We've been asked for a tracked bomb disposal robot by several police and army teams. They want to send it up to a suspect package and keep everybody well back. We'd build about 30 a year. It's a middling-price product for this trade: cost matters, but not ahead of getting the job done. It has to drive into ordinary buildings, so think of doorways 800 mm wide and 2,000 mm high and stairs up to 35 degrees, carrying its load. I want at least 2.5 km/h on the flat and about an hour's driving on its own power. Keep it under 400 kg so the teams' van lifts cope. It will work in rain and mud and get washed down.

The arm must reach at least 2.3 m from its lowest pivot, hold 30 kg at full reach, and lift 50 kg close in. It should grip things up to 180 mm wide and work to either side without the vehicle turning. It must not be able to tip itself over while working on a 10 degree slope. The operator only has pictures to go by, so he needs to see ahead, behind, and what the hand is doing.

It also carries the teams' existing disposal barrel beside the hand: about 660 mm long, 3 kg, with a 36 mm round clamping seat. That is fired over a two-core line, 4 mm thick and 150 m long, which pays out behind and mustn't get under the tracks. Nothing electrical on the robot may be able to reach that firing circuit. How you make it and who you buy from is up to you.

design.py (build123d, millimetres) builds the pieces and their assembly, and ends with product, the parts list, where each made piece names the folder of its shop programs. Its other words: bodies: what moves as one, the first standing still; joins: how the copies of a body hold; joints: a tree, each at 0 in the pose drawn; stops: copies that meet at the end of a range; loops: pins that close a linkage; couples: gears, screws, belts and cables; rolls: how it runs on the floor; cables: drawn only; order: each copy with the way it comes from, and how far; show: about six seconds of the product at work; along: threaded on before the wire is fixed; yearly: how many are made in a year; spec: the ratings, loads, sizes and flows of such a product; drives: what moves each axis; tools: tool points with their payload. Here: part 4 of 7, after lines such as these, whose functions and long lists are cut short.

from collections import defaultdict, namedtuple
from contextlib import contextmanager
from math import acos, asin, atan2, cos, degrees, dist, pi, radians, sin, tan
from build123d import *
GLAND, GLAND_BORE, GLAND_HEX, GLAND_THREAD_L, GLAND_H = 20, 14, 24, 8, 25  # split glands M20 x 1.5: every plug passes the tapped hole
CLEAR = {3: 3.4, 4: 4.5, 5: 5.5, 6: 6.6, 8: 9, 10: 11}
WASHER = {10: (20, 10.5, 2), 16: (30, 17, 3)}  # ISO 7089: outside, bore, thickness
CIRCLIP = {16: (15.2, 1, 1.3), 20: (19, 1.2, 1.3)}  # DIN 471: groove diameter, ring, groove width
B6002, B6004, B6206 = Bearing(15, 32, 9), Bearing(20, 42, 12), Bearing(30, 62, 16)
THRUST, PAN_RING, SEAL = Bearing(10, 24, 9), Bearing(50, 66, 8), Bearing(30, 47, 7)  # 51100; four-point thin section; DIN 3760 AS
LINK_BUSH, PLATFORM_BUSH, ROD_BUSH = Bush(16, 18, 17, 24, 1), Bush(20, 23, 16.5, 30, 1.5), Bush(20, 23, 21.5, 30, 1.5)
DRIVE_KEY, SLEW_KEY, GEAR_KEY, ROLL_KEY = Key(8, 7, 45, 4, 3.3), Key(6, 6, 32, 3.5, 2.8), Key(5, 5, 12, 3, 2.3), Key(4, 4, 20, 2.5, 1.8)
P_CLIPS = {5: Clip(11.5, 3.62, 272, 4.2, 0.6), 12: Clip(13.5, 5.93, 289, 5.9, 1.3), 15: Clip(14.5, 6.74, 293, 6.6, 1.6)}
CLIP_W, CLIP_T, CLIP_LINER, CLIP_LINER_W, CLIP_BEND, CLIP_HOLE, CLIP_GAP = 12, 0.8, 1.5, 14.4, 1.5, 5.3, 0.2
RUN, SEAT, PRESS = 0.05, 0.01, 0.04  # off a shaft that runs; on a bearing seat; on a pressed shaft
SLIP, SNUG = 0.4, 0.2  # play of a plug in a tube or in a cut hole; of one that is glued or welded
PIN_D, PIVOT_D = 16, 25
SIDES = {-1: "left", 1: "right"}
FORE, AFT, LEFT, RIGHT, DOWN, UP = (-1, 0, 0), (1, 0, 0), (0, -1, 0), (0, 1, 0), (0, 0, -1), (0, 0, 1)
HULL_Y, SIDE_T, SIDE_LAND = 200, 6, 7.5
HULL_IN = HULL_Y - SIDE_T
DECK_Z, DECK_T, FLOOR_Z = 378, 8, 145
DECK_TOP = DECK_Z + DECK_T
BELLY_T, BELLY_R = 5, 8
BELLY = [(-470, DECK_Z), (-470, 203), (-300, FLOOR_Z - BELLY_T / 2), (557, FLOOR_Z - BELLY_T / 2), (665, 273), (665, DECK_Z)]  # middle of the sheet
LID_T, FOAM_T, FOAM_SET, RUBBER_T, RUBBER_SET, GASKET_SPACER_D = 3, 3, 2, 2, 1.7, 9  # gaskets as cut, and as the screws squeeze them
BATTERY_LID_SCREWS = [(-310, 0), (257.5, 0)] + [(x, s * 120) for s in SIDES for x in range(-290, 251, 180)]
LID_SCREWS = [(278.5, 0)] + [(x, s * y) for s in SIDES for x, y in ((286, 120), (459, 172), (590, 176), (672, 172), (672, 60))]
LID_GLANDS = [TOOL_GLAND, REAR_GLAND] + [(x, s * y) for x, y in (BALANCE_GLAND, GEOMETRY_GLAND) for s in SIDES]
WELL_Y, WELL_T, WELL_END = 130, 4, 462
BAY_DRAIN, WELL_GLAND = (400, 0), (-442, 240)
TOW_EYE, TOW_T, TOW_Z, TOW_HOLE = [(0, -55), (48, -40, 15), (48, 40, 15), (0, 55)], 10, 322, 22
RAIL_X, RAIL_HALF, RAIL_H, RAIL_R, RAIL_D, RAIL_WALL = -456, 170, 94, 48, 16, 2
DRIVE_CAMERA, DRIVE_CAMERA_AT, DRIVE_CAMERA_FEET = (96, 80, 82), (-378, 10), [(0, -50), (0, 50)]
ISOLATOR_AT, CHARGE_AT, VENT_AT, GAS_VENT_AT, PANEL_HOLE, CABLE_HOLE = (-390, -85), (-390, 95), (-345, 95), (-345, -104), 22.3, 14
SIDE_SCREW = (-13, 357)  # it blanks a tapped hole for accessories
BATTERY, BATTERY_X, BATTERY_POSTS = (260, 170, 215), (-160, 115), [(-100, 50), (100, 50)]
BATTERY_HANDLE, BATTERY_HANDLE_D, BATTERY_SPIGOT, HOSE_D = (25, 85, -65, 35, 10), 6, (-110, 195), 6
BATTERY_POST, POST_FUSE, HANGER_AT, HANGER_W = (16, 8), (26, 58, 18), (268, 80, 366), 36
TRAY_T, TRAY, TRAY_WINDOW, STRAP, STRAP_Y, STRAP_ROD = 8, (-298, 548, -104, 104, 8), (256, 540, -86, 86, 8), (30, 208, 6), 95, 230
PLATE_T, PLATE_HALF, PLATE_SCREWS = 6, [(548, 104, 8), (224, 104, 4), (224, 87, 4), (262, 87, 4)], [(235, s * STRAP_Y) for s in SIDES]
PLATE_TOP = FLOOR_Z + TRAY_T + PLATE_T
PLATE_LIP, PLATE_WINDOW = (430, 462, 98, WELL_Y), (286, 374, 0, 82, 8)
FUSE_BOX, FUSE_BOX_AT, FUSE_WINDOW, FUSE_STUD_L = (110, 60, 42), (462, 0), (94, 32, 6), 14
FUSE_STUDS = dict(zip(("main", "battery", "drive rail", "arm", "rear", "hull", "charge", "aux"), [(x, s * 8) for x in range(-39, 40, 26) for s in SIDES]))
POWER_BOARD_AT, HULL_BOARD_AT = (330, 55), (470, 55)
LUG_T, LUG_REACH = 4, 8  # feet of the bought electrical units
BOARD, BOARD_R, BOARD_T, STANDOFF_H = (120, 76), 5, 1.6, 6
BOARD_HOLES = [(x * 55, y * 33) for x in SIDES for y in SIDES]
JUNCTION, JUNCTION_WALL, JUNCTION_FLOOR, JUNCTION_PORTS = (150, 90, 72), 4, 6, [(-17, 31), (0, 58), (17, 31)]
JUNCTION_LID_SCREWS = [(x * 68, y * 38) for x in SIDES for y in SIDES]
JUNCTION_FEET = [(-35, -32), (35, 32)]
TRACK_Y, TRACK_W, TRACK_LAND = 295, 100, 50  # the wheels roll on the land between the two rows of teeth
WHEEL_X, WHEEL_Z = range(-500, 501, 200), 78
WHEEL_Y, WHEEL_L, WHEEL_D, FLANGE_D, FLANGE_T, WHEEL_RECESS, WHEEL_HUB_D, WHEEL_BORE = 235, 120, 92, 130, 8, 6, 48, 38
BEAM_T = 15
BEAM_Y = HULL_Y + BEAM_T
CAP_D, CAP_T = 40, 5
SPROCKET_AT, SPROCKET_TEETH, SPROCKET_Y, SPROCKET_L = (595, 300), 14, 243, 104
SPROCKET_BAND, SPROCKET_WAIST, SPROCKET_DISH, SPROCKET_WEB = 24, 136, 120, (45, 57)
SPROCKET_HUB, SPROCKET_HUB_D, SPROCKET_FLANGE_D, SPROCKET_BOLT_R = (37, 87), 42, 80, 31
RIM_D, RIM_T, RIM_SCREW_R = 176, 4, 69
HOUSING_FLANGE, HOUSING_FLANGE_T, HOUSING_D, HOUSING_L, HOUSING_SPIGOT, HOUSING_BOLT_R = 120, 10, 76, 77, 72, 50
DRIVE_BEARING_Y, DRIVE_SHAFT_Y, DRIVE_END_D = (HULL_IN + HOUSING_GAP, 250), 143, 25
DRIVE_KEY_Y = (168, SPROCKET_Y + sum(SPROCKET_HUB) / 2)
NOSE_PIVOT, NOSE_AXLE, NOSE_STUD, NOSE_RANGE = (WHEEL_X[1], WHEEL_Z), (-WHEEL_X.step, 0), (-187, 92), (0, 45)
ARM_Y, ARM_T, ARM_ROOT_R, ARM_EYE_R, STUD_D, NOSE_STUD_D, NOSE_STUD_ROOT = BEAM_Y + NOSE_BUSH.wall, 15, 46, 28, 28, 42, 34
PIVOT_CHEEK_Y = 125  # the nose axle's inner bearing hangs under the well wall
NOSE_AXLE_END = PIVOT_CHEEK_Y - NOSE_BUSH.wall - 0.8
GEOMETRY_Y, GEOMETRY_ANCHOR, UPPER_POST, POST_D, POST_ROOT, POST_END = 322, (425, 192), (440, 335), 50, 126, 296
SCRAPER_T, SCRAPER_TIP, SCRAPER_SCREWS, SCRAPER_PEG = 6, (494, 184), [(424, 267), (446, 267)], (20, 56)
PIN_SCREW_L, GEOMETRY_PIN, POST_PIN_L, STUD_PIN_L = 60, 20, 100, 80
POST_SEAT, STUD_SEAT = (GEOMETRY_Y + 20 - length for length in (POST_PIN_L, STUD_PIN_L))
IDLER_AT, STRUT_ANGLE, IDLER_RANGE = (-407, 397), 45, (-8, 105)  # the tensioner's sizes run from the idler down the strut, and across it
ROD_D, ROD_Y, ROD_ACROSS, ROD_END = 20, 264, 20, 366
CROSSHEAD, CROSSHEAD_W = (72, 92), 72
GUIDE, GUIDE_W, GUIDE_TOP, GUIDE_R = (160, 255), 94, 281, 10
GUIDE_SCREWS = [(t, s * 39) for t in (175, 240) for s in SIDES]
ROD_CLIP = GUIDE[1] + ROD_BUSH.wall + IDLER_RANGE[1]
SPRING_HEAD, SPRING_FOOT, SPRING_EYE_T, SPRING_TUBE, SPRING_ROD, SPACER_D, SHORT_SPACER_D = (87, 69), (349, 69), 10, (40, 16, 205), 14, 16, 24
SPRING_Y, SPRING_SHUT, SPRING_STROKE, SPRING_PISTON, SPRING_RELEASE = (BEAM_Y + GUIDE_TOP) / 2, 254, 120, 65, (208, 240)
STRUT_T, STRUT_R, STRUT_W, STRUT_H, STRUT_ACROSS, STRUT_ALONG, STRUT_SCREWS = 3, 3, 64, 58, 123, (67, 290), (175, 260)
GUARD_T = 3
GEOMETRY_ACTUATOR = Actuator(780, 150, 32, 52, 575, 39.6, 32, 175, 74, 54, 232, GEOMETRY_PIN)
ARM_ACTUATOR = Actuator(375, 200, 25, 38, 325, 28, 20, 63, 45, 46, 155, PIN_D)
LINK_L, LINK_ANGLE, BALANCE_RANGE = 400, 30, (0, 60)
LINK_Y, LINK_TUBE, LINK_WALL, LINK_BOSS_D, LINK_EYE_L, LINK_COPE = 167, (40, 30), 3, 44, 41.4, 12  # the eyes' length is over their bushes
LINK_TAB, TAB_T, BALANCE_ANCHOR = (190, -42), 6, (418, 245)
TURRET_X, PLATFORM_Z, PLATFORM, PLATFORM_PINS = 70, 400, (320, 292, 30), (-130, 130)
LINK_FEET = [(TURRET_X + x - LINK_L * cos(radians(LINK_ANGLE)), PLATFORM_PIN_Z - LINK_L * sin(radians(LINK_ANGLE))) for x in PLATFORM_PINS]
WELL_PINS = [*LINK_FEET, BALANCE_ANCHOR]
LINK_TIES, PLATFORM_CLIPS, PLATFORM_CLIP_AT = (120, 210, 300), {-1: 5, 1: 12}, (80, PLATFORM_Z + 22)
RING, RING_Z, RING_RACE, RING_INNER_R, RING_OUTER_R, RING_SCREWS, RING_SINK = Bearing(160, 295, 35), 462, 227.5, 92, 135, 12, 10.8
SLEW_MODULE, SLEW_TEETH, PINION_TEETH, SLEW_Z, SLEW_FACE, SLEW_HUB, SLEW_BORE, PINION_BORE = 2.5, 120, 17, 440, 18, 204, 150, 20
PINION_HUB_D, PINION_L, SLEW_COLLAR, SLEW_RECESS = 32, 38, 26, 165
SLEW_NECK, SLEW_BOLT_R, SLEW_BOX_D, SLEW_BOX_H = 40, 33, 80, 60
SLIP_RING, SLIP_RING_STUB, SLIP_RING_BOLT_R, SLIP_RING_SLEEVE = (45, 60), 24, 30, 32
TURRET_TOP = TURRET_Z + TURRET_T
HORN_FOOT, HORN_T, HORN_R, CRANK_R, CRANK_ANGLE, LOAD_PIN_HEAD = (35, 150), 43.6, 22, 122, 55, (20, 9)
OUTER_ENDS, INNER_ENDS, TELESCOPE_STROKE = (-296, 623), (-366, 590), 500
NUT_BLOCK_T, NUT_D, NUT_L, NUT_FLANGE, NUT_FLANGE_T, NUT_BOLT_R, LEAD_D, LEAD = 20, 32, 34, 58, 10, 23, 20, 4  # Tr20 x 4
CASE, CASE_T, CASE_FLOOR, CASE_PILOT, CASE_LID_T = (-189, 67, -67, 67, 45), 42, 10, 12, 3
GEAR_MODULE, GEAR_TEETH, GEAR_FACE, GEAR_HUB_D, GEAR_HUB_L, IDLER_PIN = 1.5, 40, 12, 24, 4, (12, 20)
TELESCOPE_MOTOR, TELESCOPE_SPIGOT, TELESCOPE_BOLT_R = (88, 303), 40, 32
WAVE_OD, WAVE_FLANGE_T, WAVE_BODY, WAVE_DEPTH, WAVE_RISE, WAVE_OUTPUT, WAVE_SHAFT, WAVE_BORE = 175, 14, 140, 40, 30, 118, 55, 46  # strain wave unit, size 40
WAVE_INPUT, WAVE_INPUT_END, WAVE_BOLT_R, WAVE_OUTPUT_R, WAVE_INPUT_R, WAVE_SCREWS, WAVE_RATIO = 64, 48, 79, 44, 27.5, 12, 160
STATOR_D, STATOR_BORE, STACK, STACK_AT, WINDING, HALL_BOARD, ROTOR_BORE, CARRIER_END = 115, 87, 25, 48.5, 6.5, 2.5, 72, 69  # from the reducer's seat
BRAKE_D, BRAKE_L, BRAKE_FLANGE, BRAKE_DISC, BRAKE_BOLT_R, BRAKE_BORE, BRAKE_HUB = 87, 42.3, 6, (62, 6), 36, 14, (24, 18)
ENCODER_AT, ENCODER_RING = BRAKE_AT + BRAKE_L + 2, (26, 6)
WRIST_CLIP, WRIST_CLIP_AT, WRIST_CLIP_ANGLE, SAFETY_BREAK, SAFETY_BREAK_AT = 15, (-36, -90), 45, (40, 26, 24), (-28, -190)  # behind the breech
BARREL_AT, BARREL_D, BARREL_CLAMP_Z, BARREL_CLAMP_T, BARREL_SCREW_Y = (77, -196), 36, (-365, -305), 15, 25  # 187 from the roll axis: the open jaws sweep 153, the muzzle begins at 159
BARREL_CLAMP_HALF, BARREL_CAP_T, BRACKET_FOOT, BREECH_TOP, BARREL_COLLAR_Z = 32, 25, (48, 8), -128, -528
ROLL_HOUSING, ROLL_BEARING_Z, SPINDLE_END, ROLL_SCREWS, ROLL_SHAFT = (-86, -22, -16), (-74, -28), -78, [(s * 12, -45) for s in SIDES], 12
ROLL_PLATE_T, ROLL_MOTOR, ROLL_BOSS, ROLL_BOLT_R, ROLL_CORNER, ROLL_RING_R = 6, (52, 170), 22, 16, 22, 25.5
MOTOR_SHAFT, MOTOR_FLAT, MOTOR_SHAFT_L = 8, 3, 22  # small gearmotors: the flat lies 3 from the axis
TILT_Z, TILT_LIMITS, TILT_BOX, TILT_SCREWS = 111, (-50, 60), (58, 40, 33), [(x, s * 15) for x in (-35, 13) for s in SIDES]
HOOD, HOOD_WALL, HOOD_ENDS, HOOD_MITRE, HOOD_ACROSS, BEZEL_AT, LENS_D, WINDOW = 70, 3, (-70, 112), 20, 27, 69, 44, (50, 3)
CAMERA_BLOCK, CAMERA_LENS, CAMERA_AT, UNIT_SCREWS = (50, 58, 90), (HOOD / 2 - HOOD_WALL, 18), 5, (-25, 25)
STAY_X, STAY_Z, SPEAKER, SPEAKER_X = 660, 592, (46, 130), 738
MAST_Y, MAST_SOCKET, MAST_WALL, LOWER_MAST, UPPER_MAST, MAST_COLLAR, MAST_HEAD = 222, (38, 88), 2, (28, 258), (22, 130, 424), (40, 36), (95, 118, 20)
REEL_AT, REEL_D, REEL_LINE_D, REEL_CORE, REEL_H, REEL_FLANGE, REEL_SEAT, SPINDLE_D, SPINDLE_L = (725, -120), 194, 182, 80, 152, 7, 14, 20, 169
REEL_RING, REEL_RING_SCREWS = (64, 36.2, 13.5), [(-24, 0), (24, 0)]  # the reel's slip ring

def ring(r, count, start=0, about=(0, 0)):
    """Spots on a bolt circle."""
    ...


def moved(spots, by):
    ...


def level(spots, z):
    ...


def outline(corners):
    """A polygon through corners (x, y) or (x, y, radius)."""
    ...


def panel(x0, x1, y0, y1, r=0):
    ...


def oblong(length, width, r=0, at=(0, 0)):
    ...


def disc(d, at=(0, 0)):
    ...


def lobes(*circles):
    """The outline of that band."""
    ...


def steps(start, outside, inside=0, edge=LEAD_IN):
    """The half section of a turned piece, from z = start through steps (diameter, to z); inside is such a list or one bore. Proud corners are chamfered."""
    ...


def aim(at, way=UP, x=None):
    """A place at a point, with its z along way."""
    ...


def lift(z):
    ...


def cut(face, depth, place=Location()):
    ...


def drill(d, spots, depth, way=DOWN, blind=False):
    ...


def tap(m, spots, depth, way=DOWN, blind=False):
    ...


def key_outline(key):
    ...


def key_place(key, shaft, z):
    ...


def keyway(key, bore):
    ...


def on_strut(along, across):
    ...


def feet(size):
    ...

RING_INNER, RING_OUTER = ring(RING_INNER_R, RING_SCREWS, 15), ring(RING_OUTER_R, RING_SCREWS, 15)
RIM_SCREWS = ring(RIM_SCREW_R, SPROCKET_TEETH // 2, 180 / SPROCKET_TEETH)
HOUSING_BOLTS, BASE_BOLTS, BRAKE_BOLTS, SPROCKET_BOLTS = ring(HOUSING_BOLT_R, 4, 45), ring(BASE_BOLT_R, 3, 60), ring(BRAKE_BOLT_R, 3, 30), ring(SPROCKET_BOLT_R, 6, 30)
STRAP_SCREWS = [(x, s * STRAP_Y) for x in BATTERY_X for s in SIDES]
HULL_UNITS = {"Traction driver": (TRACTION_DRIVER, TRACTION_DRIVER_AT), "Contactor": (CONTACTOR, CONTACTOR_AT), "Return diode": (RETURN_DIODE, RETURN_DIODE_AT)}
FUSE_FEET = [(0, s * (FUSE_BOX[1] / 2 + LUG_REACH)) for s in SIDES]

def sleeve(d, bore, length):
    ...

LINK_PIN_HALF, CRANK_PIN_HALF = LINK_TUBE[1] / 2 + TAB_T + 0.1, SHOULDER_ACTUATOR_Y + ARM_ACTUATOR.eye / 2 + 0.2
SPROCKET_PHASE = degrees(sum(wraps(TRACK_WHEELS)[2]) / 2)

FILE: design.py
def make_slewing_outer_ring():
    with BuildPart() as outer:
        revolve(steps(0, [(RING.od, RING.width)], RING_RACE + 0.5, edge=1))
        drill(CLEAR[10], RING_OUTER, RING.width)
        drill(17.5, level(RING_OUTER, 0), RING_SINK, UP)
    return outer.part


def make_slewing_inner_ring():
    with BuildPart() as inner:
        revolve(steps(0, [(RING_RACE - 0.5, RING.width)], RING.bore, edge=1))
        tap(10, RING_INNER, RING.width)
    return inner.part


def make_slew_gearmotor():
    along = aim((0, -22, SLEW_BOX_H / 2 + 1), AFT)
    with BuildPart() as unit:
        revolve(steps(PINION_L + 2 - PINION_DROP, [(SLEW_NECK - RUN, 0), (SLEW_BOX_D, SLEW_BOX_H)], edge=1))
        extrude(Plane.XZ * outline([(-26, SLEW_BOX_H), (26, SLEW_BOX_H), (26, 92), (8, 124), (-26, 124)]), 26, both=True)  # slip clutch and encoder
        revolve(along * steps(0, [(30, 42), (60, 175)], edge=2), Axis(along))
        drill(CLEAR[6], ring(SLEW_BOLT_R, 4), SLEW_BOX_H)
        cut(disc(SLEW_COLLAR + 0.2), -TURRET_TOP)
    return unit.part


def keyed_shaft(start, collar, d, shoulder, end, key):
    """A gearmotor's output, with its key and a tapped end."""
    with BuildPart() as shaft:
        revolve(steps(start, [(collar, shoulder), (d - 0.02, end)]))
        extrude(key_place(key, d, (shoulder + end) / 2) * key_outline(key), key.height)
        drill(6, [(0, 0, end)], 14)
    return shaft.part


PINION_DROP = TURRET_TOP - SLEW_Z
GEAR_END = CASE_FLOOR + GEAR_HUB_L + GEAR_FACE


def make_slew_shaft():
    return keyed_shaft(0.2, SLEW_COLLAR, PINION_BORE, PINION_DROP - PINION_L, PINION_DROP - 0.5, SLEW_KEY)


def make_load_pin():
    """The shoulder actuators' crank pin. Its lead leaves the head sideways."""
    (groove, _, width), (head, head_l), half = CIRCLIP[PIN_D], LOAD_PIN_HEAD, CRANK_PIN_HALF
    with BuildPart() as pin:
        revolve(steps(-half - width - 2.2, [(PIN_D - RUN, -half - width), (groove, -half), (PIN_D - RUN, half), (head, half + head_l)]))
    return pin.part


def make_slip_ring_stator():
    with BuildPart() as stator:
        revolve(steps(0, [(2 * SLIP_RING_BOLT_R + 12, LUG_T), SLIP_RING], [(0, 10), (SLIP_RING_STUB + 0.1, SLIP_RING[1])]))
        drill(CLEAR[4], ring(SLIP_RING_BOLT_R, 3, 60), LUG_T)
    return stator.part


def make_slip_ring_rotor():
    return sleeve(SLIP_RING_STUB - 0.1, 0, TURRET_TOP - PLATFORM_Z - PLATFORM[2] - 10.2)


def make_telescope_gearmotor():
    side, length = TELESCOPE_MOTOR
    octagon = outline([p for a in range(0, 360, 90) for p in (tuple(Vector(side / 2, s * (side / 2 - 20)).rotate(Axis.Z, a))[:2] for s in SIDES)])
    with BuildPart() as unit:
        revolve(steps(-length, [(side - 6, 22 - length), (side - 12, -135), (side - 4, -115), (side - 12, 0), (TELESCOPE_SPIGOT - RUN, 4)], edge=1))
        extrude(octagon, -100)  # gearbox
        extrude(lift(-150) * octagon, -120)  # brake and encoder housing
        drill(6, level(ring(TELESCOPE_BOLT_R, 4, 45), 0), 14)
        drill(20.2, [(0, 0, 4)], 24)
    return unit.part


def make_telescope_shaft():
    return keyed_shaft(-19.8, 20, B6002.bore, CASE_FLOOR, GEAR_END - 0.5, GEAR_KEY)


NUT_Z = INNER_ENDS[1] - OUTER_ENDS[1]  # from the gear case's face


def make_lead_screw():
    tip = NUT_Z - NUT_L - TELESCOPE_STROKE
    with BuildPart() as screw:
        revolve(steps(tip - 8, [(28, tip), (LEAD_D, NUT_Z + NUT_FLANGE_T), (28, -CASE_PILOT - 4), (LEAD_D, -CASE_PILOT), (B6002.bore, GEAR_END - 0.5)]))
        extrude(key_place(GEAR_KEY, B6002.bore, (CASE_FLOOR + GEAR_END) / 2) * key_outline(GEAR_KEY), GEAR_KEY.height, mode=Mode.SUBTRACT)
        drill(6, [(0, 0, GEAR_END - 0.5)], 14)
    return screw.part


def make_lead_nut():
    with BuildPart() as nut:
        revolve(steps(-NUT_L, [(NUT_D, 0), (NUT_FLANGE, NUT_FLANGE_T)], LEAD_D + 0.1))
        drill(CLEAR[5], ring(NUT_BOLT_R, 4, 45), NUT_FLANGE_T)
    return nut.part


def make_reducer_housing():
    with BuildPart() as case:
        revolve(steps(1 - WAVE_RISE, [(WAVE_BODY, -WAVE_FLANGE_T), (WAVE_OD, 0), (WAVE_BODY, WAVE_DEPTH)], [(WAVE_OUTPUT + 0.9, -2), (WAVE_SHAFT + 0.9, WAVE_DEPTH)]))
        drill(CLEAR[6], level(ring(WAVE_BOLT_R, WAVE_SCREWS), 0), WAVE_FLANGE_T)
    return case.part


def make_reducer_output():
    with BuildPart() as output:
        revolve(steps(-WAVE_RISE, [(WAVE_OUTPUT, -2.3)], WAVE_SHAFT + 0.9))
        drill(6, level(ring(WAVE_OUTPUT_R, WAVE_SCREWS), -WAVE_RISE), 9, UP)
    return output.part


def make_reducer_input():
    with BuildPart() as shaft:
        revolve(steps(-WAVE_RISE - 1, [(WAVE_SHAFT, WAVE_DEPTH + 0.4), (WAVE_INPUT, WAVE_INPUT_END)], WAVE_BORE))
        drill(4, level(ring(WAVE_INPUT_R, 6), WAVE_INPUT_END), 4.5)
    return shaft.part


def make_wrist_stator():
    end = STACK + WINDING + HALL_BOARD
    with BuildPart() as stator:
        revolve(steps(-WINDING, [(STATOR_D - 6, 0), (STATOR_D, STACK), (STATOR_D - 6, end)], [(STATOR_BORE + 2, 0), (STATOR_BORE, STACK), (STATOR_BORE + 2, end)]))
    return stator.part


def make_wrist_rotor():
    return sleeve(STATOR_BORE - 1.2, ROTOR_BORE, STACK)


def make_brake_body():
    with BuildPart() as body:
        revolve(steps(0, [(BRAKE_D, BRAKE_FLANGE)], BRAKE_HUB[0] + 1))  # the steel face that the disc rubs on
        for spot in BRAKE_BOLTS:
            extrude(disc(8, spot), BRAKE_L / 2)
        revolve(steps(BRAKE_FLANGE + BRAKE_DISC[1], [(BRAKE_D - 1, 17), (BRAKE_D, BRAKE_L)], BRAKE_HUB[0] + 1))
        drill(4.3, BRAKE_BOLTS, BRAKE_L)
    return body.part


def make_brake_disc():
    with BuildPart() as rotor:
        revolve(steps(0, [BRAKE_DISC, BRAKE_HUB], BRAKE_BORE))
        cut(keyway(GEAR_KEY, BRAKE_BORE), BRAKE_HUB[1])
    return rotor.part


def make_encoder_ring():
    return sleeve(ENCODER_RING[0], BRAKE_BORE, ENCODER_RING[1])


def make_encoder_reader():
    with BuildPart() as reader:
        extrude(panel(ENCODER_RING[0] / 2 + 0.4, 26, -10, 10, 1), ENCODER_RING[1] + 2)
    return reader.part


def make_gearmotor(size, boss, bolt_r, m, start=45):
    """A planetary gearmotor with its face on z = 0."""
    d, length = size
    with BuildPart() as unit:
        revolve(steps(-length, [(d - 4, 14 - length), (d - 1, -0.45 * length), (d, 0), (boss - RUN, 2.5)]))
        drill(m, level(ring(bolt_r, 4, start), 0), 8)
        drill(12.2, [(0, 0, 2.5)], 12.5)
    return unit.part


def make_flatted_shaft(length):
    with BuildPart() as shaft:
        revolve(steps(-9.8, [(12, 0), (MOTOR_SHAFT - 0.02, length)]))
        cut(panel(MOTOR_FLAT, 5, -5, 5), length, lift(4))
    return shaft.part


def make_roll_shaft():
    shoulder = SPINDLE_END - ROLL_HOUSING[0] + ROLL_PLATE_T
    with BuildPart() as shaft:
        revolve(steps(-9.8, [(ROLL_SHAFT, 2.7), (16, shoulder), (ROLL_SHAFT - 0.02, shoulder + ROLL_KEY.length + 3)]))
        extrude(key_place(ROLL_KEY, ROLL_SHAFT, shoulder + ROLL_KEY.length / 2 + 1) * key_outline(ROLL_KEY), ROLL_KEY.height)
    return shaft.part

def make_tilt_gearmotor():
    length, width, height = TILT_BOX
    along = aim((0, 0, -height / 2), FORE)
    with BuildPart() as unit:
        extrude(panel(18 - length, 18, -width / 2, width / 2, 3), -height)
        revolve(along * steps(length - 20, [(31, length + 12)], edge=1), Axis(along))
        drill(4, level(TILT_SCREWS, 0), 7)
        drill(12.2, [(0, 0, 0)], 10)
    return unit.part


def make_optic(size, lens):
    """A camera block or lamp: it stands on y = 0 and looks along z."""
    width, height, length = size
    with BuildPart() as block:
        extrude(oblong(width, height, 4, (0, height / 2)), length / 2, both=True)
        extrude(disc(LENS_D - 4, (0, lens[0])), length / 2 + lens[1])
        drill(4, [(0, 0, z) for z in UNIT_SCREWS], 10, RIGHT)
    return block.part


def make_lamp_lens():
    with BuildPart() as lens:
        revolve(steps(0, [(LENS_D, 4)], edge=1.5))
    return lens.part


def make_camera_window():
    with BuildPart() as glass:
        extrude(disc(WINDOW[0]), WINDOW[1])
    return glass.part


def make_driving_camera():
    length, width, height = DRIVE_CAMERA
    along = aim((-length / 2, 0, height / 2), FORE)
    with BuildPart() as camera:
        extrude(oblong(length, width, 6), height)
        chamfer(camera.edges().group_by(Axis.Z)[-1], 4)
        extrude(lobes(*[(*p, 9) for p in DRIVE_CAMERA_FEET]), LUG_T)
        revolve(along * steps(0, [(LENS_D + 6, 12)], [(0, 4), (LENS_D, 12)], edge=0), Axis(along))
        drill(CLEAR[5], DRIVE_CAMERA_FEET, LUG_T)
    return camera.part


def make_disposal_tool():
    with BuildPart() as barrel:
        revolve(steps(-641, [(BARREL_D, BARREL_COLLAR_Z - 12), (48, BARREL_COLLAR_Z), (BARREL_D, -280)], edge=1))
    return barrel.part


def make_tool_breech():
    with BuildPart() as breech:
        revolve(steps(-280, [(58, -190), (46, -140), (20, BREECH_TOP)], edge=3))
    return breech.part


def make_tool_muzzle():
    with BuildPart() as muzzle:
        revolve(steps(-785, [(52, -685), (56, -641)], edge=1.5))
    return muzzle.part


def make_battery():
    (_, x1, y0, y1, r), d = BATTERY_HANDLE, BATTERY_HANDLE_D
    with BuildPart() as battery:
        extrude(oblong(*BATTERY[:2], 6), BATTERY[2])
        for spot in BATTERY_POSTS:
            extrude(disc(BATTERY_POST[0], spot), BATTERY[2] + BATTERY_POST[1])
        for turn in (0, 180):  # handles, folded flat
            extrude(Rot(0, 0, turn) * lift(BATTERY[2]) * (panel(*BATTERY_HANDLE) - panel(0, x1 - d, y0 + d, y1 - d, r - d)), d)
        extrude(aim((BATTERY_SPIGOT[0], -BATTERY[1] / 2, BATTERY_SPIGOT[1]), LEFT) * disc(HOSE_D), 4)  # the cells' common gas outlet
    return battery.part


def make_post_fuse():
    """It lies on the battery, clamped to the post at its origin."""
    width, length, height = POST_FUSE
    with BuildPart() as holder:
        extrude(oblong(width, length, 5, (0, (length - width) / 2)), height)
        cut(disc(BATTERY_POST[0]), BATTERY_POST[1] + 1)
    return holder.part


def make_safety_break():
    length, width, height = SAFETY_BREAK
    with BuildPart() as unit:
        extrude(oblong(length, width, 3), height)
        extrude(lobes(*[(*p, 7) for p in feet(SAFETY_BREAK)]), LUG_T)
        extrude(disc(16, (-length / 4, 0)), height + 14)  # the plug
        drill(CLEAR[5], feet(SAFETY_BREAK), LUG_T)
    return unit.part


def make_module(size):
    """A potted electrical unit on two feet, with two terminal studs."""
    with BuildPart() as unit:
        extrude(oblong(*size[:2], 3), size[2])
        extrude(lobes(*[(*p, 7) for p in feet(size)]), LUG_T)
        for s in SIDES:
            extrude(disc(8, (s * size[0] / 4, 0)), size[2] + 8)
        drill(CLEAR[5], feet(size), LUG_T)
    return unit.part


def make_fuse_box():
    """Its cover unclips; its studs hang through the deck lid."""
    length, width, height = FUSE_BOX
    with BuildPart() as box:
        extrude(oblong(length, width, 6), height)
        extrude(lift(height - 14) * oblong(length + 3, width + 3, 7), 14)
        extrude(lobes(*[(*p, 7) for p in FUSE_FEET]), LUG_T)
        for spot in FUSE_STUDS.values():
            extrude(disc(6, spot), -FUSE_STUD_L)
        drill(CLEAR[5], FUSE_FEET, LUG_T)
    return box.part


def make_switch_head(d):
    """A knob or mushroom head on its threaded barrel, for a 22 mm panel hole."""
    with BuildPart() as head:
        revolve(steps(-18, [(22, 0), (29.5, 11), (20, 20), (d, 36)], edge=1.5))
    return head.part


def make_switch_contacts():
    with BuildPart() as block:
        extrude(disc(29), -16)
        extrude(lift(-16) * oblong(30, 40, 2), -28)
        cut(disc(22), -16)
    return block.part


def make_whip_aerial():
    with BuildPart() as aerial:
        revolve(steps(-GLAND_THREAD_L, [(GLAND, 0), (26, 60), (14, 85), (24, 100), (13, 170), (6, 448)], edge=1))
        for way in (AFT, RIGHT):  # ground plane
            extrude(aim((0, 0, 92), way) * disc(6), 45, both=True)
    return aerial.part


def make_mast_head():
    d, height, socket = MAST_HEAD
    with BuildPart() as head:
        revolve(steps(-socket, [(d, height - socket)], [(UPPER_MAST[0] + 0.2, 0), (0, height - socket)], edge=3))
    return head.part


def make_loudspeaker():
    d, length = SPEAKER
    with BuildPart() as speaker:
        revolve(Pos(0, d / 2 + 2) * steps(-length / 2, [(d + 4, 20 - length / 2), (d, length / 2)], edge=1), Axis((0, d / 2 + 2, 0), UP))
        extrude(panel(-10, 10, 0, 12), 35, both=True)
        drill(4, [(0, 0, z) for z in UNIT_SCREWS], 9, RIGHT)
    return speaker.part


def make_reel():
    with BuildPart() as reel:
        revolve(steps(0, [(REEL_D, REEL_FLANGE), (REEL_CORE, REEL_H - REEL_FLANGE), (REEL_D, REEL_H)], SPINDLE_D, edge=1))
    return reel.part


def make_reel_slip_ring():
    d, bore, height = REEL_RING
    with BuildPart() as brushes:
        revolve(steps(0, [(d, height)], bore))
        drill(4, level(REEL_RING_SCREWS, 0), 9, UP)
    return brushes.part


def make_reel_line():
    turns = 23
    lay = (REEL_H - 2 * REEL_FLANGE) / turns
    coils = [(REEL_LINE_D / 2 - 2 * (k % 2 == 0), k * lay / 2) for k in range(2 * turns + 1)]
    with BuildPart() as line:
        revolve(Plane.XZ * outline([(REEL_CORE / 2, 0), *coils, (REEL_CORE / 2, turns * lay)]))
    return line.part


# ---- Assembly: each copy is entered in the order in which it is fitted.
# Screws without a lock nut go in with thread locker, which also seals the holes that pass through a wall.
PLACES, BODIES, CASES, FRONT_LINKS, CLIPS = defaultdict(list), defaultdict(list), {}, {}, {}
JOINS, JOINTS, STOPS, LOOPS, COUPLES, DRIVES, CABLES = [], [], [], [], [], [], []
BENCHES = [[]]  # the steps of the main assembly, and of the groups being built aside


def numbers(vector):
    return [round(v, 4) + 0.0 for v in vector]


class Site:
    """A body of the robot, and a frame in which its pieces are placed."""

    def __init__(self, body, frame=Location()):
        self.body, self.frame = body, frame

    def at(self, place=Location(), body=None):
        return Site(body or self.body, self.frame * place)

    def point(self, p=(0, 0, 0)):
        return numbers((self.frame * Pos(*p)).position)

    def way(self, v=UP):
        return numbers((self.frame * Pos(*v)).position - self.frame.position)

    def approach(self, way, far):
        return {"path": [self.way(move) for move in way]} if isinstance(way, list) else {"from": self.way(way), "travel": far}

    def place(self, piece, place=Location(), **joins):
        """Enters a copy and its joins, such as weld=[copies]."""
        PLACES[piece].append(self.frame * place)
        copy = f"{piece}-{len(PLACES[piece])}"
        BODIES[self.body].append(copy)
        JOINS.extend([copy, other, kind] for kind, others in joins.items() for other in ([others] if isinstance(others, str) else others))
        return copy

    def put(self, piece, place=Location(), way=None, far=60, **joins):
        """Fits a copy. It comes along its own z, or from the way or along the moves given in this frame."""
        copy = self.place(piece, place, **joins)
        BENCHES[-1].append({"put": [copy], **(self.approach(way, far) if way else self.at(place).approach(UP, far))})
        return copy

    def also(self, piece, place=Location(), **joins):
        """Another part of the unit that was just fitted."""
        copy = self.place(piece, place, **joins)
        BENCHES[-1][-1]["put"].append(copy)
        return copy

    def each(self, piece, spots, way=UP, far=60):
        first, *rest = [aim(p, way) for p in spots]
        return [self.put(piece, first, far=far)] + [self.also(piece, place) for place in rest]

    def screws(self, kind, m, length, spots, way=UP):
        return self.each(f"{kind} screw M{m}x{length}", spots, way, length + 2)

    @contextmanager
    def group(self, name, way=UP, far=200):
        BENCHES.append([])
        yield
        steps = BENCHES.pop()
        BENCHES[-1] += [{"group": name, "steps": steps}, {"put": ["@" + name], **self.approach(way, far)}]

    def joint(self, name, kind, body, place=Location(), axis=UP, span=None, **more):
        """A joint at that place; returns the site of the body that it moves."""
        moving = self.at(place, body)
        JOINTS.append({"name": name, "type": kind, "on": self.body, "moves": body, "at": moving.point(), "axis": moving.way(axis), **({"range": list(span)} if span else {}), **more})
        return moving

    def loop(self, other, at, axis, **more):
        LOOPS.append({"between": [self.body, other], "at": self.point(at), "axis": self.way(axis), **more})


def drive(joint, by, rated, peak, speed, brake=True):
    DRIVES.append({"joint": joint, "by": list(by), "rated": rated, "peak": peak, "speed": speed, "brake": brake})


def spot(s, at, y):
    return at[0], s * y, at[1]


def plate(s, y, t, at=(0, 0)):
    """The place of an upright plate that lies from y outward on that side."""
    return aim(spot(s, at, y + t * (s > 0)), LEFT)


def outward(s, at, y, x=AFT):
    return aim(spot(s, at, y), (0, s, 0), x)


def inward(s, at, y):
    return aim(spot(s, at, y), (0, -s, 0))


def under(z):
    return aim((0, 0, z), DOWN)


def slant(angle):
    return cos(radians(angle)), 0, sin(radians(angle))


def between(anchor, eye, y, motor):
    """The place of an actuator whose eyes lie at two points (x, z), with its motor toward that way."""
    along = Vector(spot(0, eye, 0)) - Vector(spot(0, anchor, 0))
    across = along.cross(Vector(RIGHT)).normalized()
    return aim(spot(1, anchor, y), along.normalized(), tuple(-across if across.dot(Vector(motor)) > 0 else across))


def fit_actuator(site, name, piece, a, anchor, eye, y, motor, pushes, way, far=100):
    case = CASES[name] = site.joint(name + " swing", "hinge", name + " case", between(anchor, eye, y, motor), RIGHT)
    out = dist(anchor, eye) - a.shut
    rod = case.joint(name + " stroke", "slide", name + " rod", lift(out), UP, (round(-out, 2), round(a.stroke - out, 2)))
    rod.loop(pushes, (0, 0, a.shut), RIGHT)
    return site.at(body=case.body).put(piece + " case", between(anchor, eye, y, motor), way, far), rod.also(piece + " rod")


def fit_bearing(name, inner, outer, place, way=None, far=60, shaft=(), seat=()):
    return inner.put(name + " inner ring", place, way, far, press=shaft), outer.also(name + " outer ring", place, press=seat)


def fit_cap(site, place, flat=False):
    """An end cap and its screw; the cap's boss bears on a bearing's ring, or its flat side on a hub or plate."""
    site.at(place).put("End cap", under(CAP_T) if flat else Location(), UP, 6)
    site.at(place).screws("Button", 10, 20, [(0, 0, CAP_T)])


def fit_gear_washer(site):
    site.put("Gear washer", far=20)
    site.screws("Button", 6, 12, [(0, 0, 3)])


def fit_board(site, piece):
    site.each("Standoff", level(BOARD_HOLES, 0), far=20)
    site.put(piece, lift(STANDOFF_H), far=80)
    site.screws("Cap", 3, 6, level(BOARD_HOLES, STANDOFF_H + BOARD_T))


def fit_junction_box(site, screw, spare=(), glands=()):
    """spare: the end and number of each port that takes no cable; glands: those in its lid."""
    with site.group(site.body + " junction box", far=60):
        site.put("Junction box")
        for s in SIDES:
            for k, (y, z) in enumerate(JUNCTION_PORTS):
                site.put("Blanking plug" if (s, k) in spare else "Cable gland", aim((s * JUNCTION[0] / 2, y, z), (s, 0, 0), UP))
    site.screws("Button", 4, screw, level(JUNCTION_FEET, JUNCTION_FLOOR))
    fit_board(site.at(lift(JUNCTION_FLOOR)), "Joint driver board")
    site.put("Junction gasket", lift(JUNCTION[2]))
    lid = site.at(lift(JUNCTION[2] + RUBBER_SET))
    if glands:
        with lid.group("wrist box lid", far=60):
            lid.put("Wrist box lid")
            fit_glands(lid, glands)
    else:
        lid.put("Junction lid")
    site.screws("Button", 4, 12, level(JUNCTION_LID_SCREWS, JUNCTION[2] + RUBBER_SET + LID_T))
    return site


def fit_hinge_pin(site, length, washer=False):
    """A 10 mm shoulder screw whose head stands on z = 0, and its lock nut."""
    site.put(f"Shoulder screw 10x{length}", lift(-length), far=length + 20)
    if washer:
        site.put("Washer M10", under(WASHER[10][2] - length), far=20)
    site.put("Lock nut M8", under(-length), far=20)


def fit_foam_gasket(site, piece, screws):
    """Returns the site of the lid, which the screws draw down onto the spacers."""
    site.put(piece, far=10)
    site.each("Gasket spacer", level(screws, 0), far=10)
    return site.at(lift(FOAM_SET))


def fit_glands(site, spots):
    site.each("Cable gland", level(spots, LID_T))
    site.each("Gland nut", level(spots, 0), DOWN)


def fit_p_clip(site, d):
    """Its screw stands at the site's origin."""
    clip = CLIPS[d] = site.at(Pos(-P_CLIPS[d].reach, 0))
    clip.put(f"Clip band {d}", far=20), clip.also(f"Clip liner {d}")
    site.screws("Button", 5, 10, [(0, 0, 2 * CLIP_T + CLIP_GAP)])


def fit_clips(site, pin, at, half, y=0, sides=SIDES):
    for s in sides:
        site.put("Circlip 16", outward(s, at, s * y + half + 0.1), far=10, snap=pin)


def build_hull(hull):
    belly = hull.put("Belly", aim((0, 0, 0), LEFT), UP)
    hull.put("Battery tray", lift(FLOOR_Z), far=260, weld=belly)
    walls, pivots = [belly], []
    for s in SIDES:
        well = hull.put("Well wall", plate(s, WELL_Y, WELL_T), UP, 250, weld=belly)
        hull.put("Plate lip", Pos(0, -sum(PLATE_LIP[2:]) * (s < 0), PLATE_TOP + SLIP), far=250, weld=well)
        for pin in WELL_PINS:
            hull.put("Well boss", outward(s, pin, PLATFORM[1] / 2), weld=well)
        end = hull.put("Well end", aim((WELL_END, s * (WELL_Y + WELL_T + HULL_IN) / 2, (FLOOR_Z + DECK_Z) / 2), AFT), UP, 250, weld=[belly, well])
        side = hull.put("Hull side", plate(s, HULL_IN, SIDE_T), (0, s, 0), weld=[belly, end])
        beam = hull.put("Wheel beam", plate(s, HULL_Y, BEAM_T), (0, s, 0), weld=side)
        cheek = hull.put("Pivot cheek", plate(s, PIVOT_CHEEK_Y, BEAM_T, NOSE_PIVOT), DOWN, weld=belly)
        pivots += [(beam, outward(s, NOSE_PIVOT, BEAM_Y)), (cheek, inward(s, NOSE_PIVOT, PIVOT_CHEEK_Y))]
        hull.put("Actuator post", outward(s, GEOMETRY_ANCHOR, POST_END), far=100, weld=[side, well])
        hull.put("Scraper post", outward(s, UPPER_POST, POST_END), weld=side)
        walls += [well, end, side]
    hull.put("Tow eye", Pos(BELLY[-1][0] + BELLY_T / 2, 0, TOW_Z), AFT, weld=belly)
    with hull.group("deck"):
        deck = hull.put("Deck", lift(DECK_Z), weld=walls)
        hanger = hull.put("Cable hanger", aim(HANGER_AT, AFT), DOWN, weld=deck)
    hull.put("Front rail", Pos(RAIL_X, 0, DECK_TOP), weld=deck)
    for seat, place in pivots:
        hull.put("Nose bush", place, press=seat)
    for s in SIDES:
        hull.screws("Button", 6, 6, [spot(s, SIDE_SCREW, HULL_Y)], (0, s, 0))
        hull.put("Cable gland", inward(s, WELL_GLAND, WELL_Y), [(0, -60 * s, 0), (200, 0, 0), (0, 0, 200)])
    hull.put("Cable gland", aim((*DRIVE_CAMERA_AT, DECK_Z), DOWN), [(0, 0, -20), (150, 0, 0), (0, 0, 120)])
    hull.put("Hanger grommet", aim(HANGER_AT, FORE), far=10, snap=hanger)
    hull.put("Drain valve", aim((*BAY_DRAIN, FLOOR_Z - BELLY_T), DOWN))


def build_supply(hull):
    """The fuses are reached from outside. With the platform run forward, or wound forward by hand through the wells' slots, the battery lid comes off.
    The batteries lift out by their handles, rear one first, and the equipment plate then slides into their bay."""
    floor = hull.at(lift(PLATE_TOP))
    with hull.group("equipment plate", [(-310, 0, 0), (0, 0, 260)]):
        floor.put("Equipment plate", lift(-PLATE_T))
        for piece, (size, at) in HULL_UNITS.items():
            floor.put(piece, Pos(*at), far=80)
            floor.screws("Button", 5, 10, level(moved(feet(size), at), LUG_T))
        fit_board(floor.at(Pos(*POWER_BOARD_AT)), "Power board")
        fit_board(floor.at(Pos(*HULL_BOARD_AT)), "Joint driver board")
    floor.screws("Button", 5, 12, level(PLATE_SCREWS, 0))
    hull.put("Charging socket", Pos(*CHARGE_AT, DECK_TOP))
    hull.put("Breather", Pos(*VENT_AT, DECK_TOP))
    hull.put("Isolator knob", Pos(*ISOLATOR_AT, DECK_TOP))
    hull.put("Isolator contacts", Pos(*ISOLATOR_AT, DECK_Z), [(0, 0, -20), (150, 0, 0), (0, 0, 120)])
    hull.put("Battery vent", Pos(*GAS_VENT_AT, DECK_TOP))
    hull.put("Driving camera", Pos(*DRIVE_CAMERA_AT, DECK_TOP))
    hull.screws("Button", 5, 12, level(moved(DRIVE_CAMERA_FEET, DRIVE_CAMERA_AT), DECK_TOP + LUG_T))
    top = FLOOR_Z + BATTERY[2]
    for x in BATTERY_X:
        battery = hull.put("Battery", Pos(x, 0, FLOOR_Z), far=260)
        hull.put("Battery strap", Pos(x, 0, top))
    hull.each("Threaded rod", level(STRAP_SCREWS, FLOOR_Z + STRAP_ROD), far=STRAP_ROD)
    hull.each("Lock nut M6", level(STRAP_SCREWS, top + STRAP[2]))
    hull.put("Post fuse", Pos(BATTERY_X[1], 0, top) * Pos(*BATTERY_POSTS[1]), clamp=battery)


def build_track_drive(hull, s):
    name = SIDES[s] + " track"
    fixed = hull.at(outward(s, SPROCKET_AT, 0))
    turning = hull.joint(name, "hinge", SIDES[s] + " sprocket", outward(s, SPROCKET_AT, TRACK_Y, slant(SPROCKET_PHASE)), (0, 0, -s)).at(lift(-TRACK_Y))
    motor = hull.put("Traction gearmotor", outward(s, SPROCKET_AT, 0, FORE), [(0, -30 * s, 0), (0, 0, 200)])
    drive(name, (motor, turning.also("Traction output")), 100, 140, 540)
    with fixed.group(name + " cartridge"):
        shaft = turning.put("Drive shaft")
        rings = [fit_bearing("Bearing 6206", turning, fixed, lift(y), way, 80, shaft)[1] for y, way in zip(DRIVE_BEARING_Y, (DOWN, UP))]
        housing = fixed.put("Drive housing", lift(HULL_Y), far=130, press=rings)
        fixed.put("Shaft seal", lift(HULL_Y + HOUSING_L - SEAL.width), press=housing)
        for y in DRIVE_KEY_Y:
            turning.put("Drive key", key_place(DRIVE_KEY, DRIVE_END_D, y))
    fixed.screws("Cap", 8, 30, level(HOUSING_BOLTS, HULL_Y + HOUSING_FLANGE_T))
    turning.put("Sprocket hub", lift(SPROCKET_Y))
    sprocket = turning.put("Sprocket", lift(SPROCKET_Y), far=120)
    turning.screws("Cap", 8, 20, level(SPROCKET_BOLTS, SPROCKET_Y + SPROCKET_WEB[1]))
    fit_cap(turning, lift(SPROCKET_Y + SPROCKET_HUB[1]), flat=True)
    return turning, sprocket


def fit_wheel(site, name, s, at, stub, nut=False):
    """A wheel on its stub axle, which is welded in, or held by a nut behind the beam."""
    fixed = site.at(outward(s, at, WHEEL_Y))
    turning = fixed.joint(name, "hinge", name, axis=(0, 0, -s))
    if nut:
        site.put("Washer M16", inward(s, at, HULL_Y), far=30)
        site.put("Lock nut M16", inward(s, at, HULL_Y - WASHER[16][2]), far=30)
    _, outer = fit_bearing("Bearing 6004", fixed, turning, lift(WHEEL_RECESS), far=WHEEL_L, shaft=stub)
    with turning.group(name, far=WHEEL_L):
        hub = turning.put("Wheel hub", press=outer)
        wheel = turning.put("Road wheel", far=WHEEL_L + 10, press=hub)
    fit_bearing("Bearing 6004", fixed, turning, lift(WHEEL_L - WHEEL_RECESS - B6004.width), shaft=stub, seat=hub)
    fit_cap(fixed, lift(WHEEL_L - WHEEL_RECESS))
    return name, wheel


def build_tensioner(hull, s):
    side, out = SIDES[s], (0, s, 0)
    down = lambda y: aim(spot(s, IDLER_AT, y), slant(-STRUT_ANGLE), tuple(Vector(slant(90 - STRUT_ANGLE)) * -s))
    flat = lambda y, t: plate(s, y, t, IDLER_AT) * Rot(0, 0, -STRUT_ANGLE)
    spots = lambda points, y: [spot(s, on_strut(*p), y) for p in points]
    fixed = hull.at(down(ROD_Y))
    # The idler takes up the track's slack: 53 mm with the nose wheel raised 20 degrees, 102 mm at 45.
    # The gas spring is locked, and holds 8000 N against the 4600 that the track puts on it at peak torque. Its solenoid frees it only while the geometry actuator runs.
    # Its own 2000 N then hold 1250 N of track tension or more: the rated 100 N m pull 1170, and a 35 degree stair with the payload 1090.
    slide = fixed.joint(side + " tensioner", "slide", side + " idler carrier", axis=DOWN, span=IDLER_RANGE, holds_by=[f"Gas spring {part}-{(s + 3) // 2}" for part in ("tube", "rod")])
    carried = hull.at(body=slide.body)
    with hull.group(side + " tensioner", out):
        guide = fixed.put("Tensioner guide")
        bushes = [fixed.put("Rod bush", aim((n * ROD_ACROSS, 0, z), way), press=guide) for z, way in zip(GUIDE, (DOWN, UP)) for n in SIDES]
        with fixed.group(side + " idler slide", DOWN, 220):
            carrier = carried.put("Idler carrier", flat(ARM_Y, ARM_T))
            head = slide.put("Crosshead", lift(CROSSHEAD[0]), RIGHT, weld=carrier)
            stub = carried.put("Short axle", outward(s, IDLER_AT, WHEEL_Y), weld=carrier)
            rods = [slide.put("Tensioner rod", Pos(n * ROD_ACROSS, 0), press=head) for n in SIDES]
        clips = [slide.put("Circlip 20", Pos(n * ROD_ACROSS, 0, ROD_CLIP), far=10, snap=rod) for n, rod in zip(SIDES, rods)]
    hull.put(side.capitalize() + " strut", down(BEAM_Y) * Pos(-s * STRUT_ACROSS, 0), out, 100)
    hull.screws("Button", 8, 16, spots([(t, STRUT_ACROSS) for t in STRUT_SCREWS], BEAM_Y + STRUT_T), out)
    foot, eye = on_strut(*SPRING_FOOT), on_strut(*SPRING_HEAD)
    hull.put("Spring spacer", outward(s, foot, BEAM_Y))
    carried.put("Short spring spacer", outward(s, eye, ARM_Y + ARM_T))
    spring = between(eye, foot, s * SPRING_Y, UP)
    tube, rod = carried.put("Gas spring tube", spring, out), hull.also("Gas spring rod", spring * lift(dist(foot, eye) - SPRING_SHUT))
    STOPS.extend({"joint": side + " tensioner", "at": at, "between": pair} for at, pair in zip(IDLER_RANGE, ([rod, tube], [clips[0], bushes[2]])))
    carried.screws("Cap", 8, 35, spots([SPRING_HEAD], SPRING_Y + SPRING_EYE_T / 2), out)
    hull.put("Spring spacer", outward(s, foot, SPRING_Y + SPRING_EYE_T / 2))
    hull.screws("Button", 8, 80, spots(GUIDE_SCREWS[:-1], GUIDE_TOP), out)
    hull.put("Spring guard", flat(GUIDE_TOP, GUARD_T), out)
    hull.screws("Button", 8, 80, spots([GUIDE_SCREWS[-1], SPRING_FOOT], GUIDE_TOP + GUARD_T), out)
    return fit_wheel(carried, side + " idler", s, IDLER_AT, stub)


def build_running_gear(hull, s, turning, sprocket):
    side, out = SIDES[s], (0, s, 0)
    nose = hull.joint(side + " track geometry", "hinge", side + " nose arm", Pos(*spot(s, NOSE_PIVOT, ARM_Y + ARM_T / 2)), RIGHT, NOSE_RANGE)
    nose = hull.at(body=nose.body)
    stud, axle = moved([NOSE_STUD, NOSE_AXLE], NOSE_PIVOT)
    with hull.group(side + " nose arm", out):
        arm = nose.put("Nose arm", plate(s, ARM_Y, ARM_T, NOSE_PIVOT))
        nose.put("Nose stud", outward(s, stud, POST_END + SCRAPER_T), weld=arm)
        pivot = nose.put("Nose axle", outward(s, NOSE_PIVOT, WHEEL_Y), far=WHEEL_L, weld=arm)
        stub = nose.put("Short axle", outward(s, axle, WHEEL_Y), weld=arm)
    fit_cap(nose, inward(s, NOSE_PIVOT, NOSE_AXLE_END), flat=True)
    wheels = [fit_wheel(nose, side + " wheel 1", s, axle, stub), fit_wheel(nose, side + " wheel 2", s, NOSE_PIVOT, pivot)]
    wheels += [fit_wheel(hull, f"{side} wheel {k}", s, (x, WHEEL_Z), hull.put("Wheel axle", outward(s, (x, WHEEL_Z), WHEEL_Y)), nut=True) for k, x in enumerate(WHEEL_X[2:], 3)]
    wheels.append(build_tensioner(hull, s))
    hull.put("Scraper", plate(s, POST_END, SCRAPER_T), out)
    hull.screws("Button", 10, 20, [spot(s, UPPER_POST, POST_END + SCRAPER_T)], out)
    with hull.group(side + " scraper finger", out, 100):
        hull.put("Scraper finger", plate(s, POST_END + SCRAPER_T, SCRAPER_T))
        hull.put("Scraper peg", outward(s, SCRAPER_TIP, POST_END + SCRAPER_T), (0, -s, 0))
        hull.screws("Button", 8, 16, [spot(s, SCRAPER_TIP, POST_END + 2 * SCRAPER_T)], out)
    hull.screws("Button", 6, 12, [spot(s, p, POST_END + 2 * SCRAPER_T) for p in SCRAPER_SCREWS], out)
    # 10 kN on a lever of 96. A 3 g bump on the nose wheels, with the track's tension, puts 14.6 kN on the actuator, which holds 18; the track's peak pull puts 7.1.
    drive(side + " track geometry", fit_actuator(hull, side + " geometry actuator", "Geometry actuator", GEOMETRY_ACTUATOR, GEOMETRY_ANCHOR, stud, s * GEOMETRY_Y, UP, nose.body, out), 960, 1200, 5)
    hull.put(f"Shoulder screw {GEOMETRY_PIN}x{POST_PIN_L}", outward(s, GEOMETRY_ANCHOR, POST_SEAT), far=130)
    nose.put(f"Shoulder screw {GEOMETRY_PIN}x{STUD_PIN_L}", outward(s, stud, STUD_SEAT), far=110)
    track = hull.place("Track", plate(s, TRACK_Y - TRACK_W / 2, TRACK_W))
    BENCHES[-1].append({"put": [track], "in_place": "wound"})
    COUPLES.extend({"follows": name, "drive": side + " track", "between": [wheel, sprocket], "belt": track} for name, wheel in wheels)
    turning.put("Sprocket rim", lift(SPROCKET_Y + SPROCKET_L))
    turning.screws("Button", 5, 12, level(RIM_SCREWS, SPROCKET_Y + SPROCKET_L + RIM_T))


def close_hull(hull):
    lid = fit_foam_gasket(hull.at(lift(DECK_TOP)), "Lid gasket", LID_SCREWS)
    with lid.group("deck lid"):
        lid.put("Deck lid")
        fit_glands(lid, LID_GLANDS)
        lid.put("Fuse box", Pos(*FUSE_BOX_AT, LID_T))
        lid.screws("Button", 5, 16, level(moved(FUSE_FEET, FUSE_BOX_AT), LID_T + LUG_T))
        lid.each("Lock nut M5", level(moved(FUSE_FEET, FUSE_BOX_AT), 0), DOWN)
    lid.screws("Button", 5, 12, level(LID_SCREWS, LID_T))
    fit_foam_gasket(hull.at(lift(DECK_TOP)), "Battery lid gasket", BATTERY_LID_SCREWS).put("Battery lid")
    lid.screws("Button", 5, 12, level(BATTERY_LID_SCREWS, LID_T))


def build_balance_links(hull):
    """Four links carry the platform as a parallelogram; an actuator pushes each rear one."""
    links = []
    for s in SIDES:
        for foot, end in zip(LINK_FEET[::-1], ("rear", "front")):
            name = f"{SIDES[s]} {end} link"
            link = hull.joint(name if links else "balance", "hinge", name, aim(spot(s, foot, LINK_Y), LEFT, slant(LINK_ANGLE)), UP, BALANCE_RANGE)
            with hull.group(name, UP, 300):
                tube = link.put("Balance link")
                for x, way, piece, liner, bush in ((0, FORE, "Link boss", "Link bush", LINK_BUSH), (LINK_L, AFT, "Link head", "Platform bush", PLATFORM_BUSH)):
                    half = LINK_EYE_L / 2 - bush.wall
                    boss = link.put(piece, Pos(x, 0, -half), way, weld=tube)
                    for n in SIDES:
                        link.put(liner, aim((x, 0, n * half), (0, 0, n)), press=boss)
                if end == "rear":
                    for n in SIDES:
                        link.put("Link tab", Pos(*LINK_TAB, n * LINK_TUBE[1] / 2 - TAB_T * (n < 0)), (0, 0, n), weld=tube)
                    eye = link.point((*LINK_TAB, 0))[::2]
                    unit = fit_actuator(hull, SIDES[s] + " balance actuator", "Balance actuator", ARM_ACTUATOR, BALANCE_ANCHOR, eye, s * LINK_Y, UP, name, AFT)
                    fit_clips(hull.at(body=name), link.put("Link pin", Pos(*LINK_TAB)), eye, LINK_PIN_HALF, s * LINK_Y)
                else:
                    FRONT_LINKS[s] = link
                    for x in LINK_TIES:
                        BENCHES[-1].append({"put": [link.place("Cable tie", aim((x, 0, 0), AFT, DOWN), tie=tube)], "in_place": "wound"})
            if links:
                link.loop("platform", (LINK_L, 0, 0), UP)
            else:
                # It moves with the arm fore and aft. With the arm abeam at its limit, the near actuator holds 14 kN of its 18.
                drive("balance", unit, 1440, 1800, 4)  # 2 x 10 kN on a lever of 72 or more; one actuator is named for the pair
                link.joint("platform pin", "hinge", "platform", Pos(LINK_L, 0), DOWN, BALANCE_RANGE)
            links.append(link)
        for pin in WELL_PINS:
            hull.put("Shoulder screw 16x60", outward(s, pin, HULL_Y - PIN_SCREW_L), far=80)
    return hull.at(Pos(TURRET_X, 0), "platform")
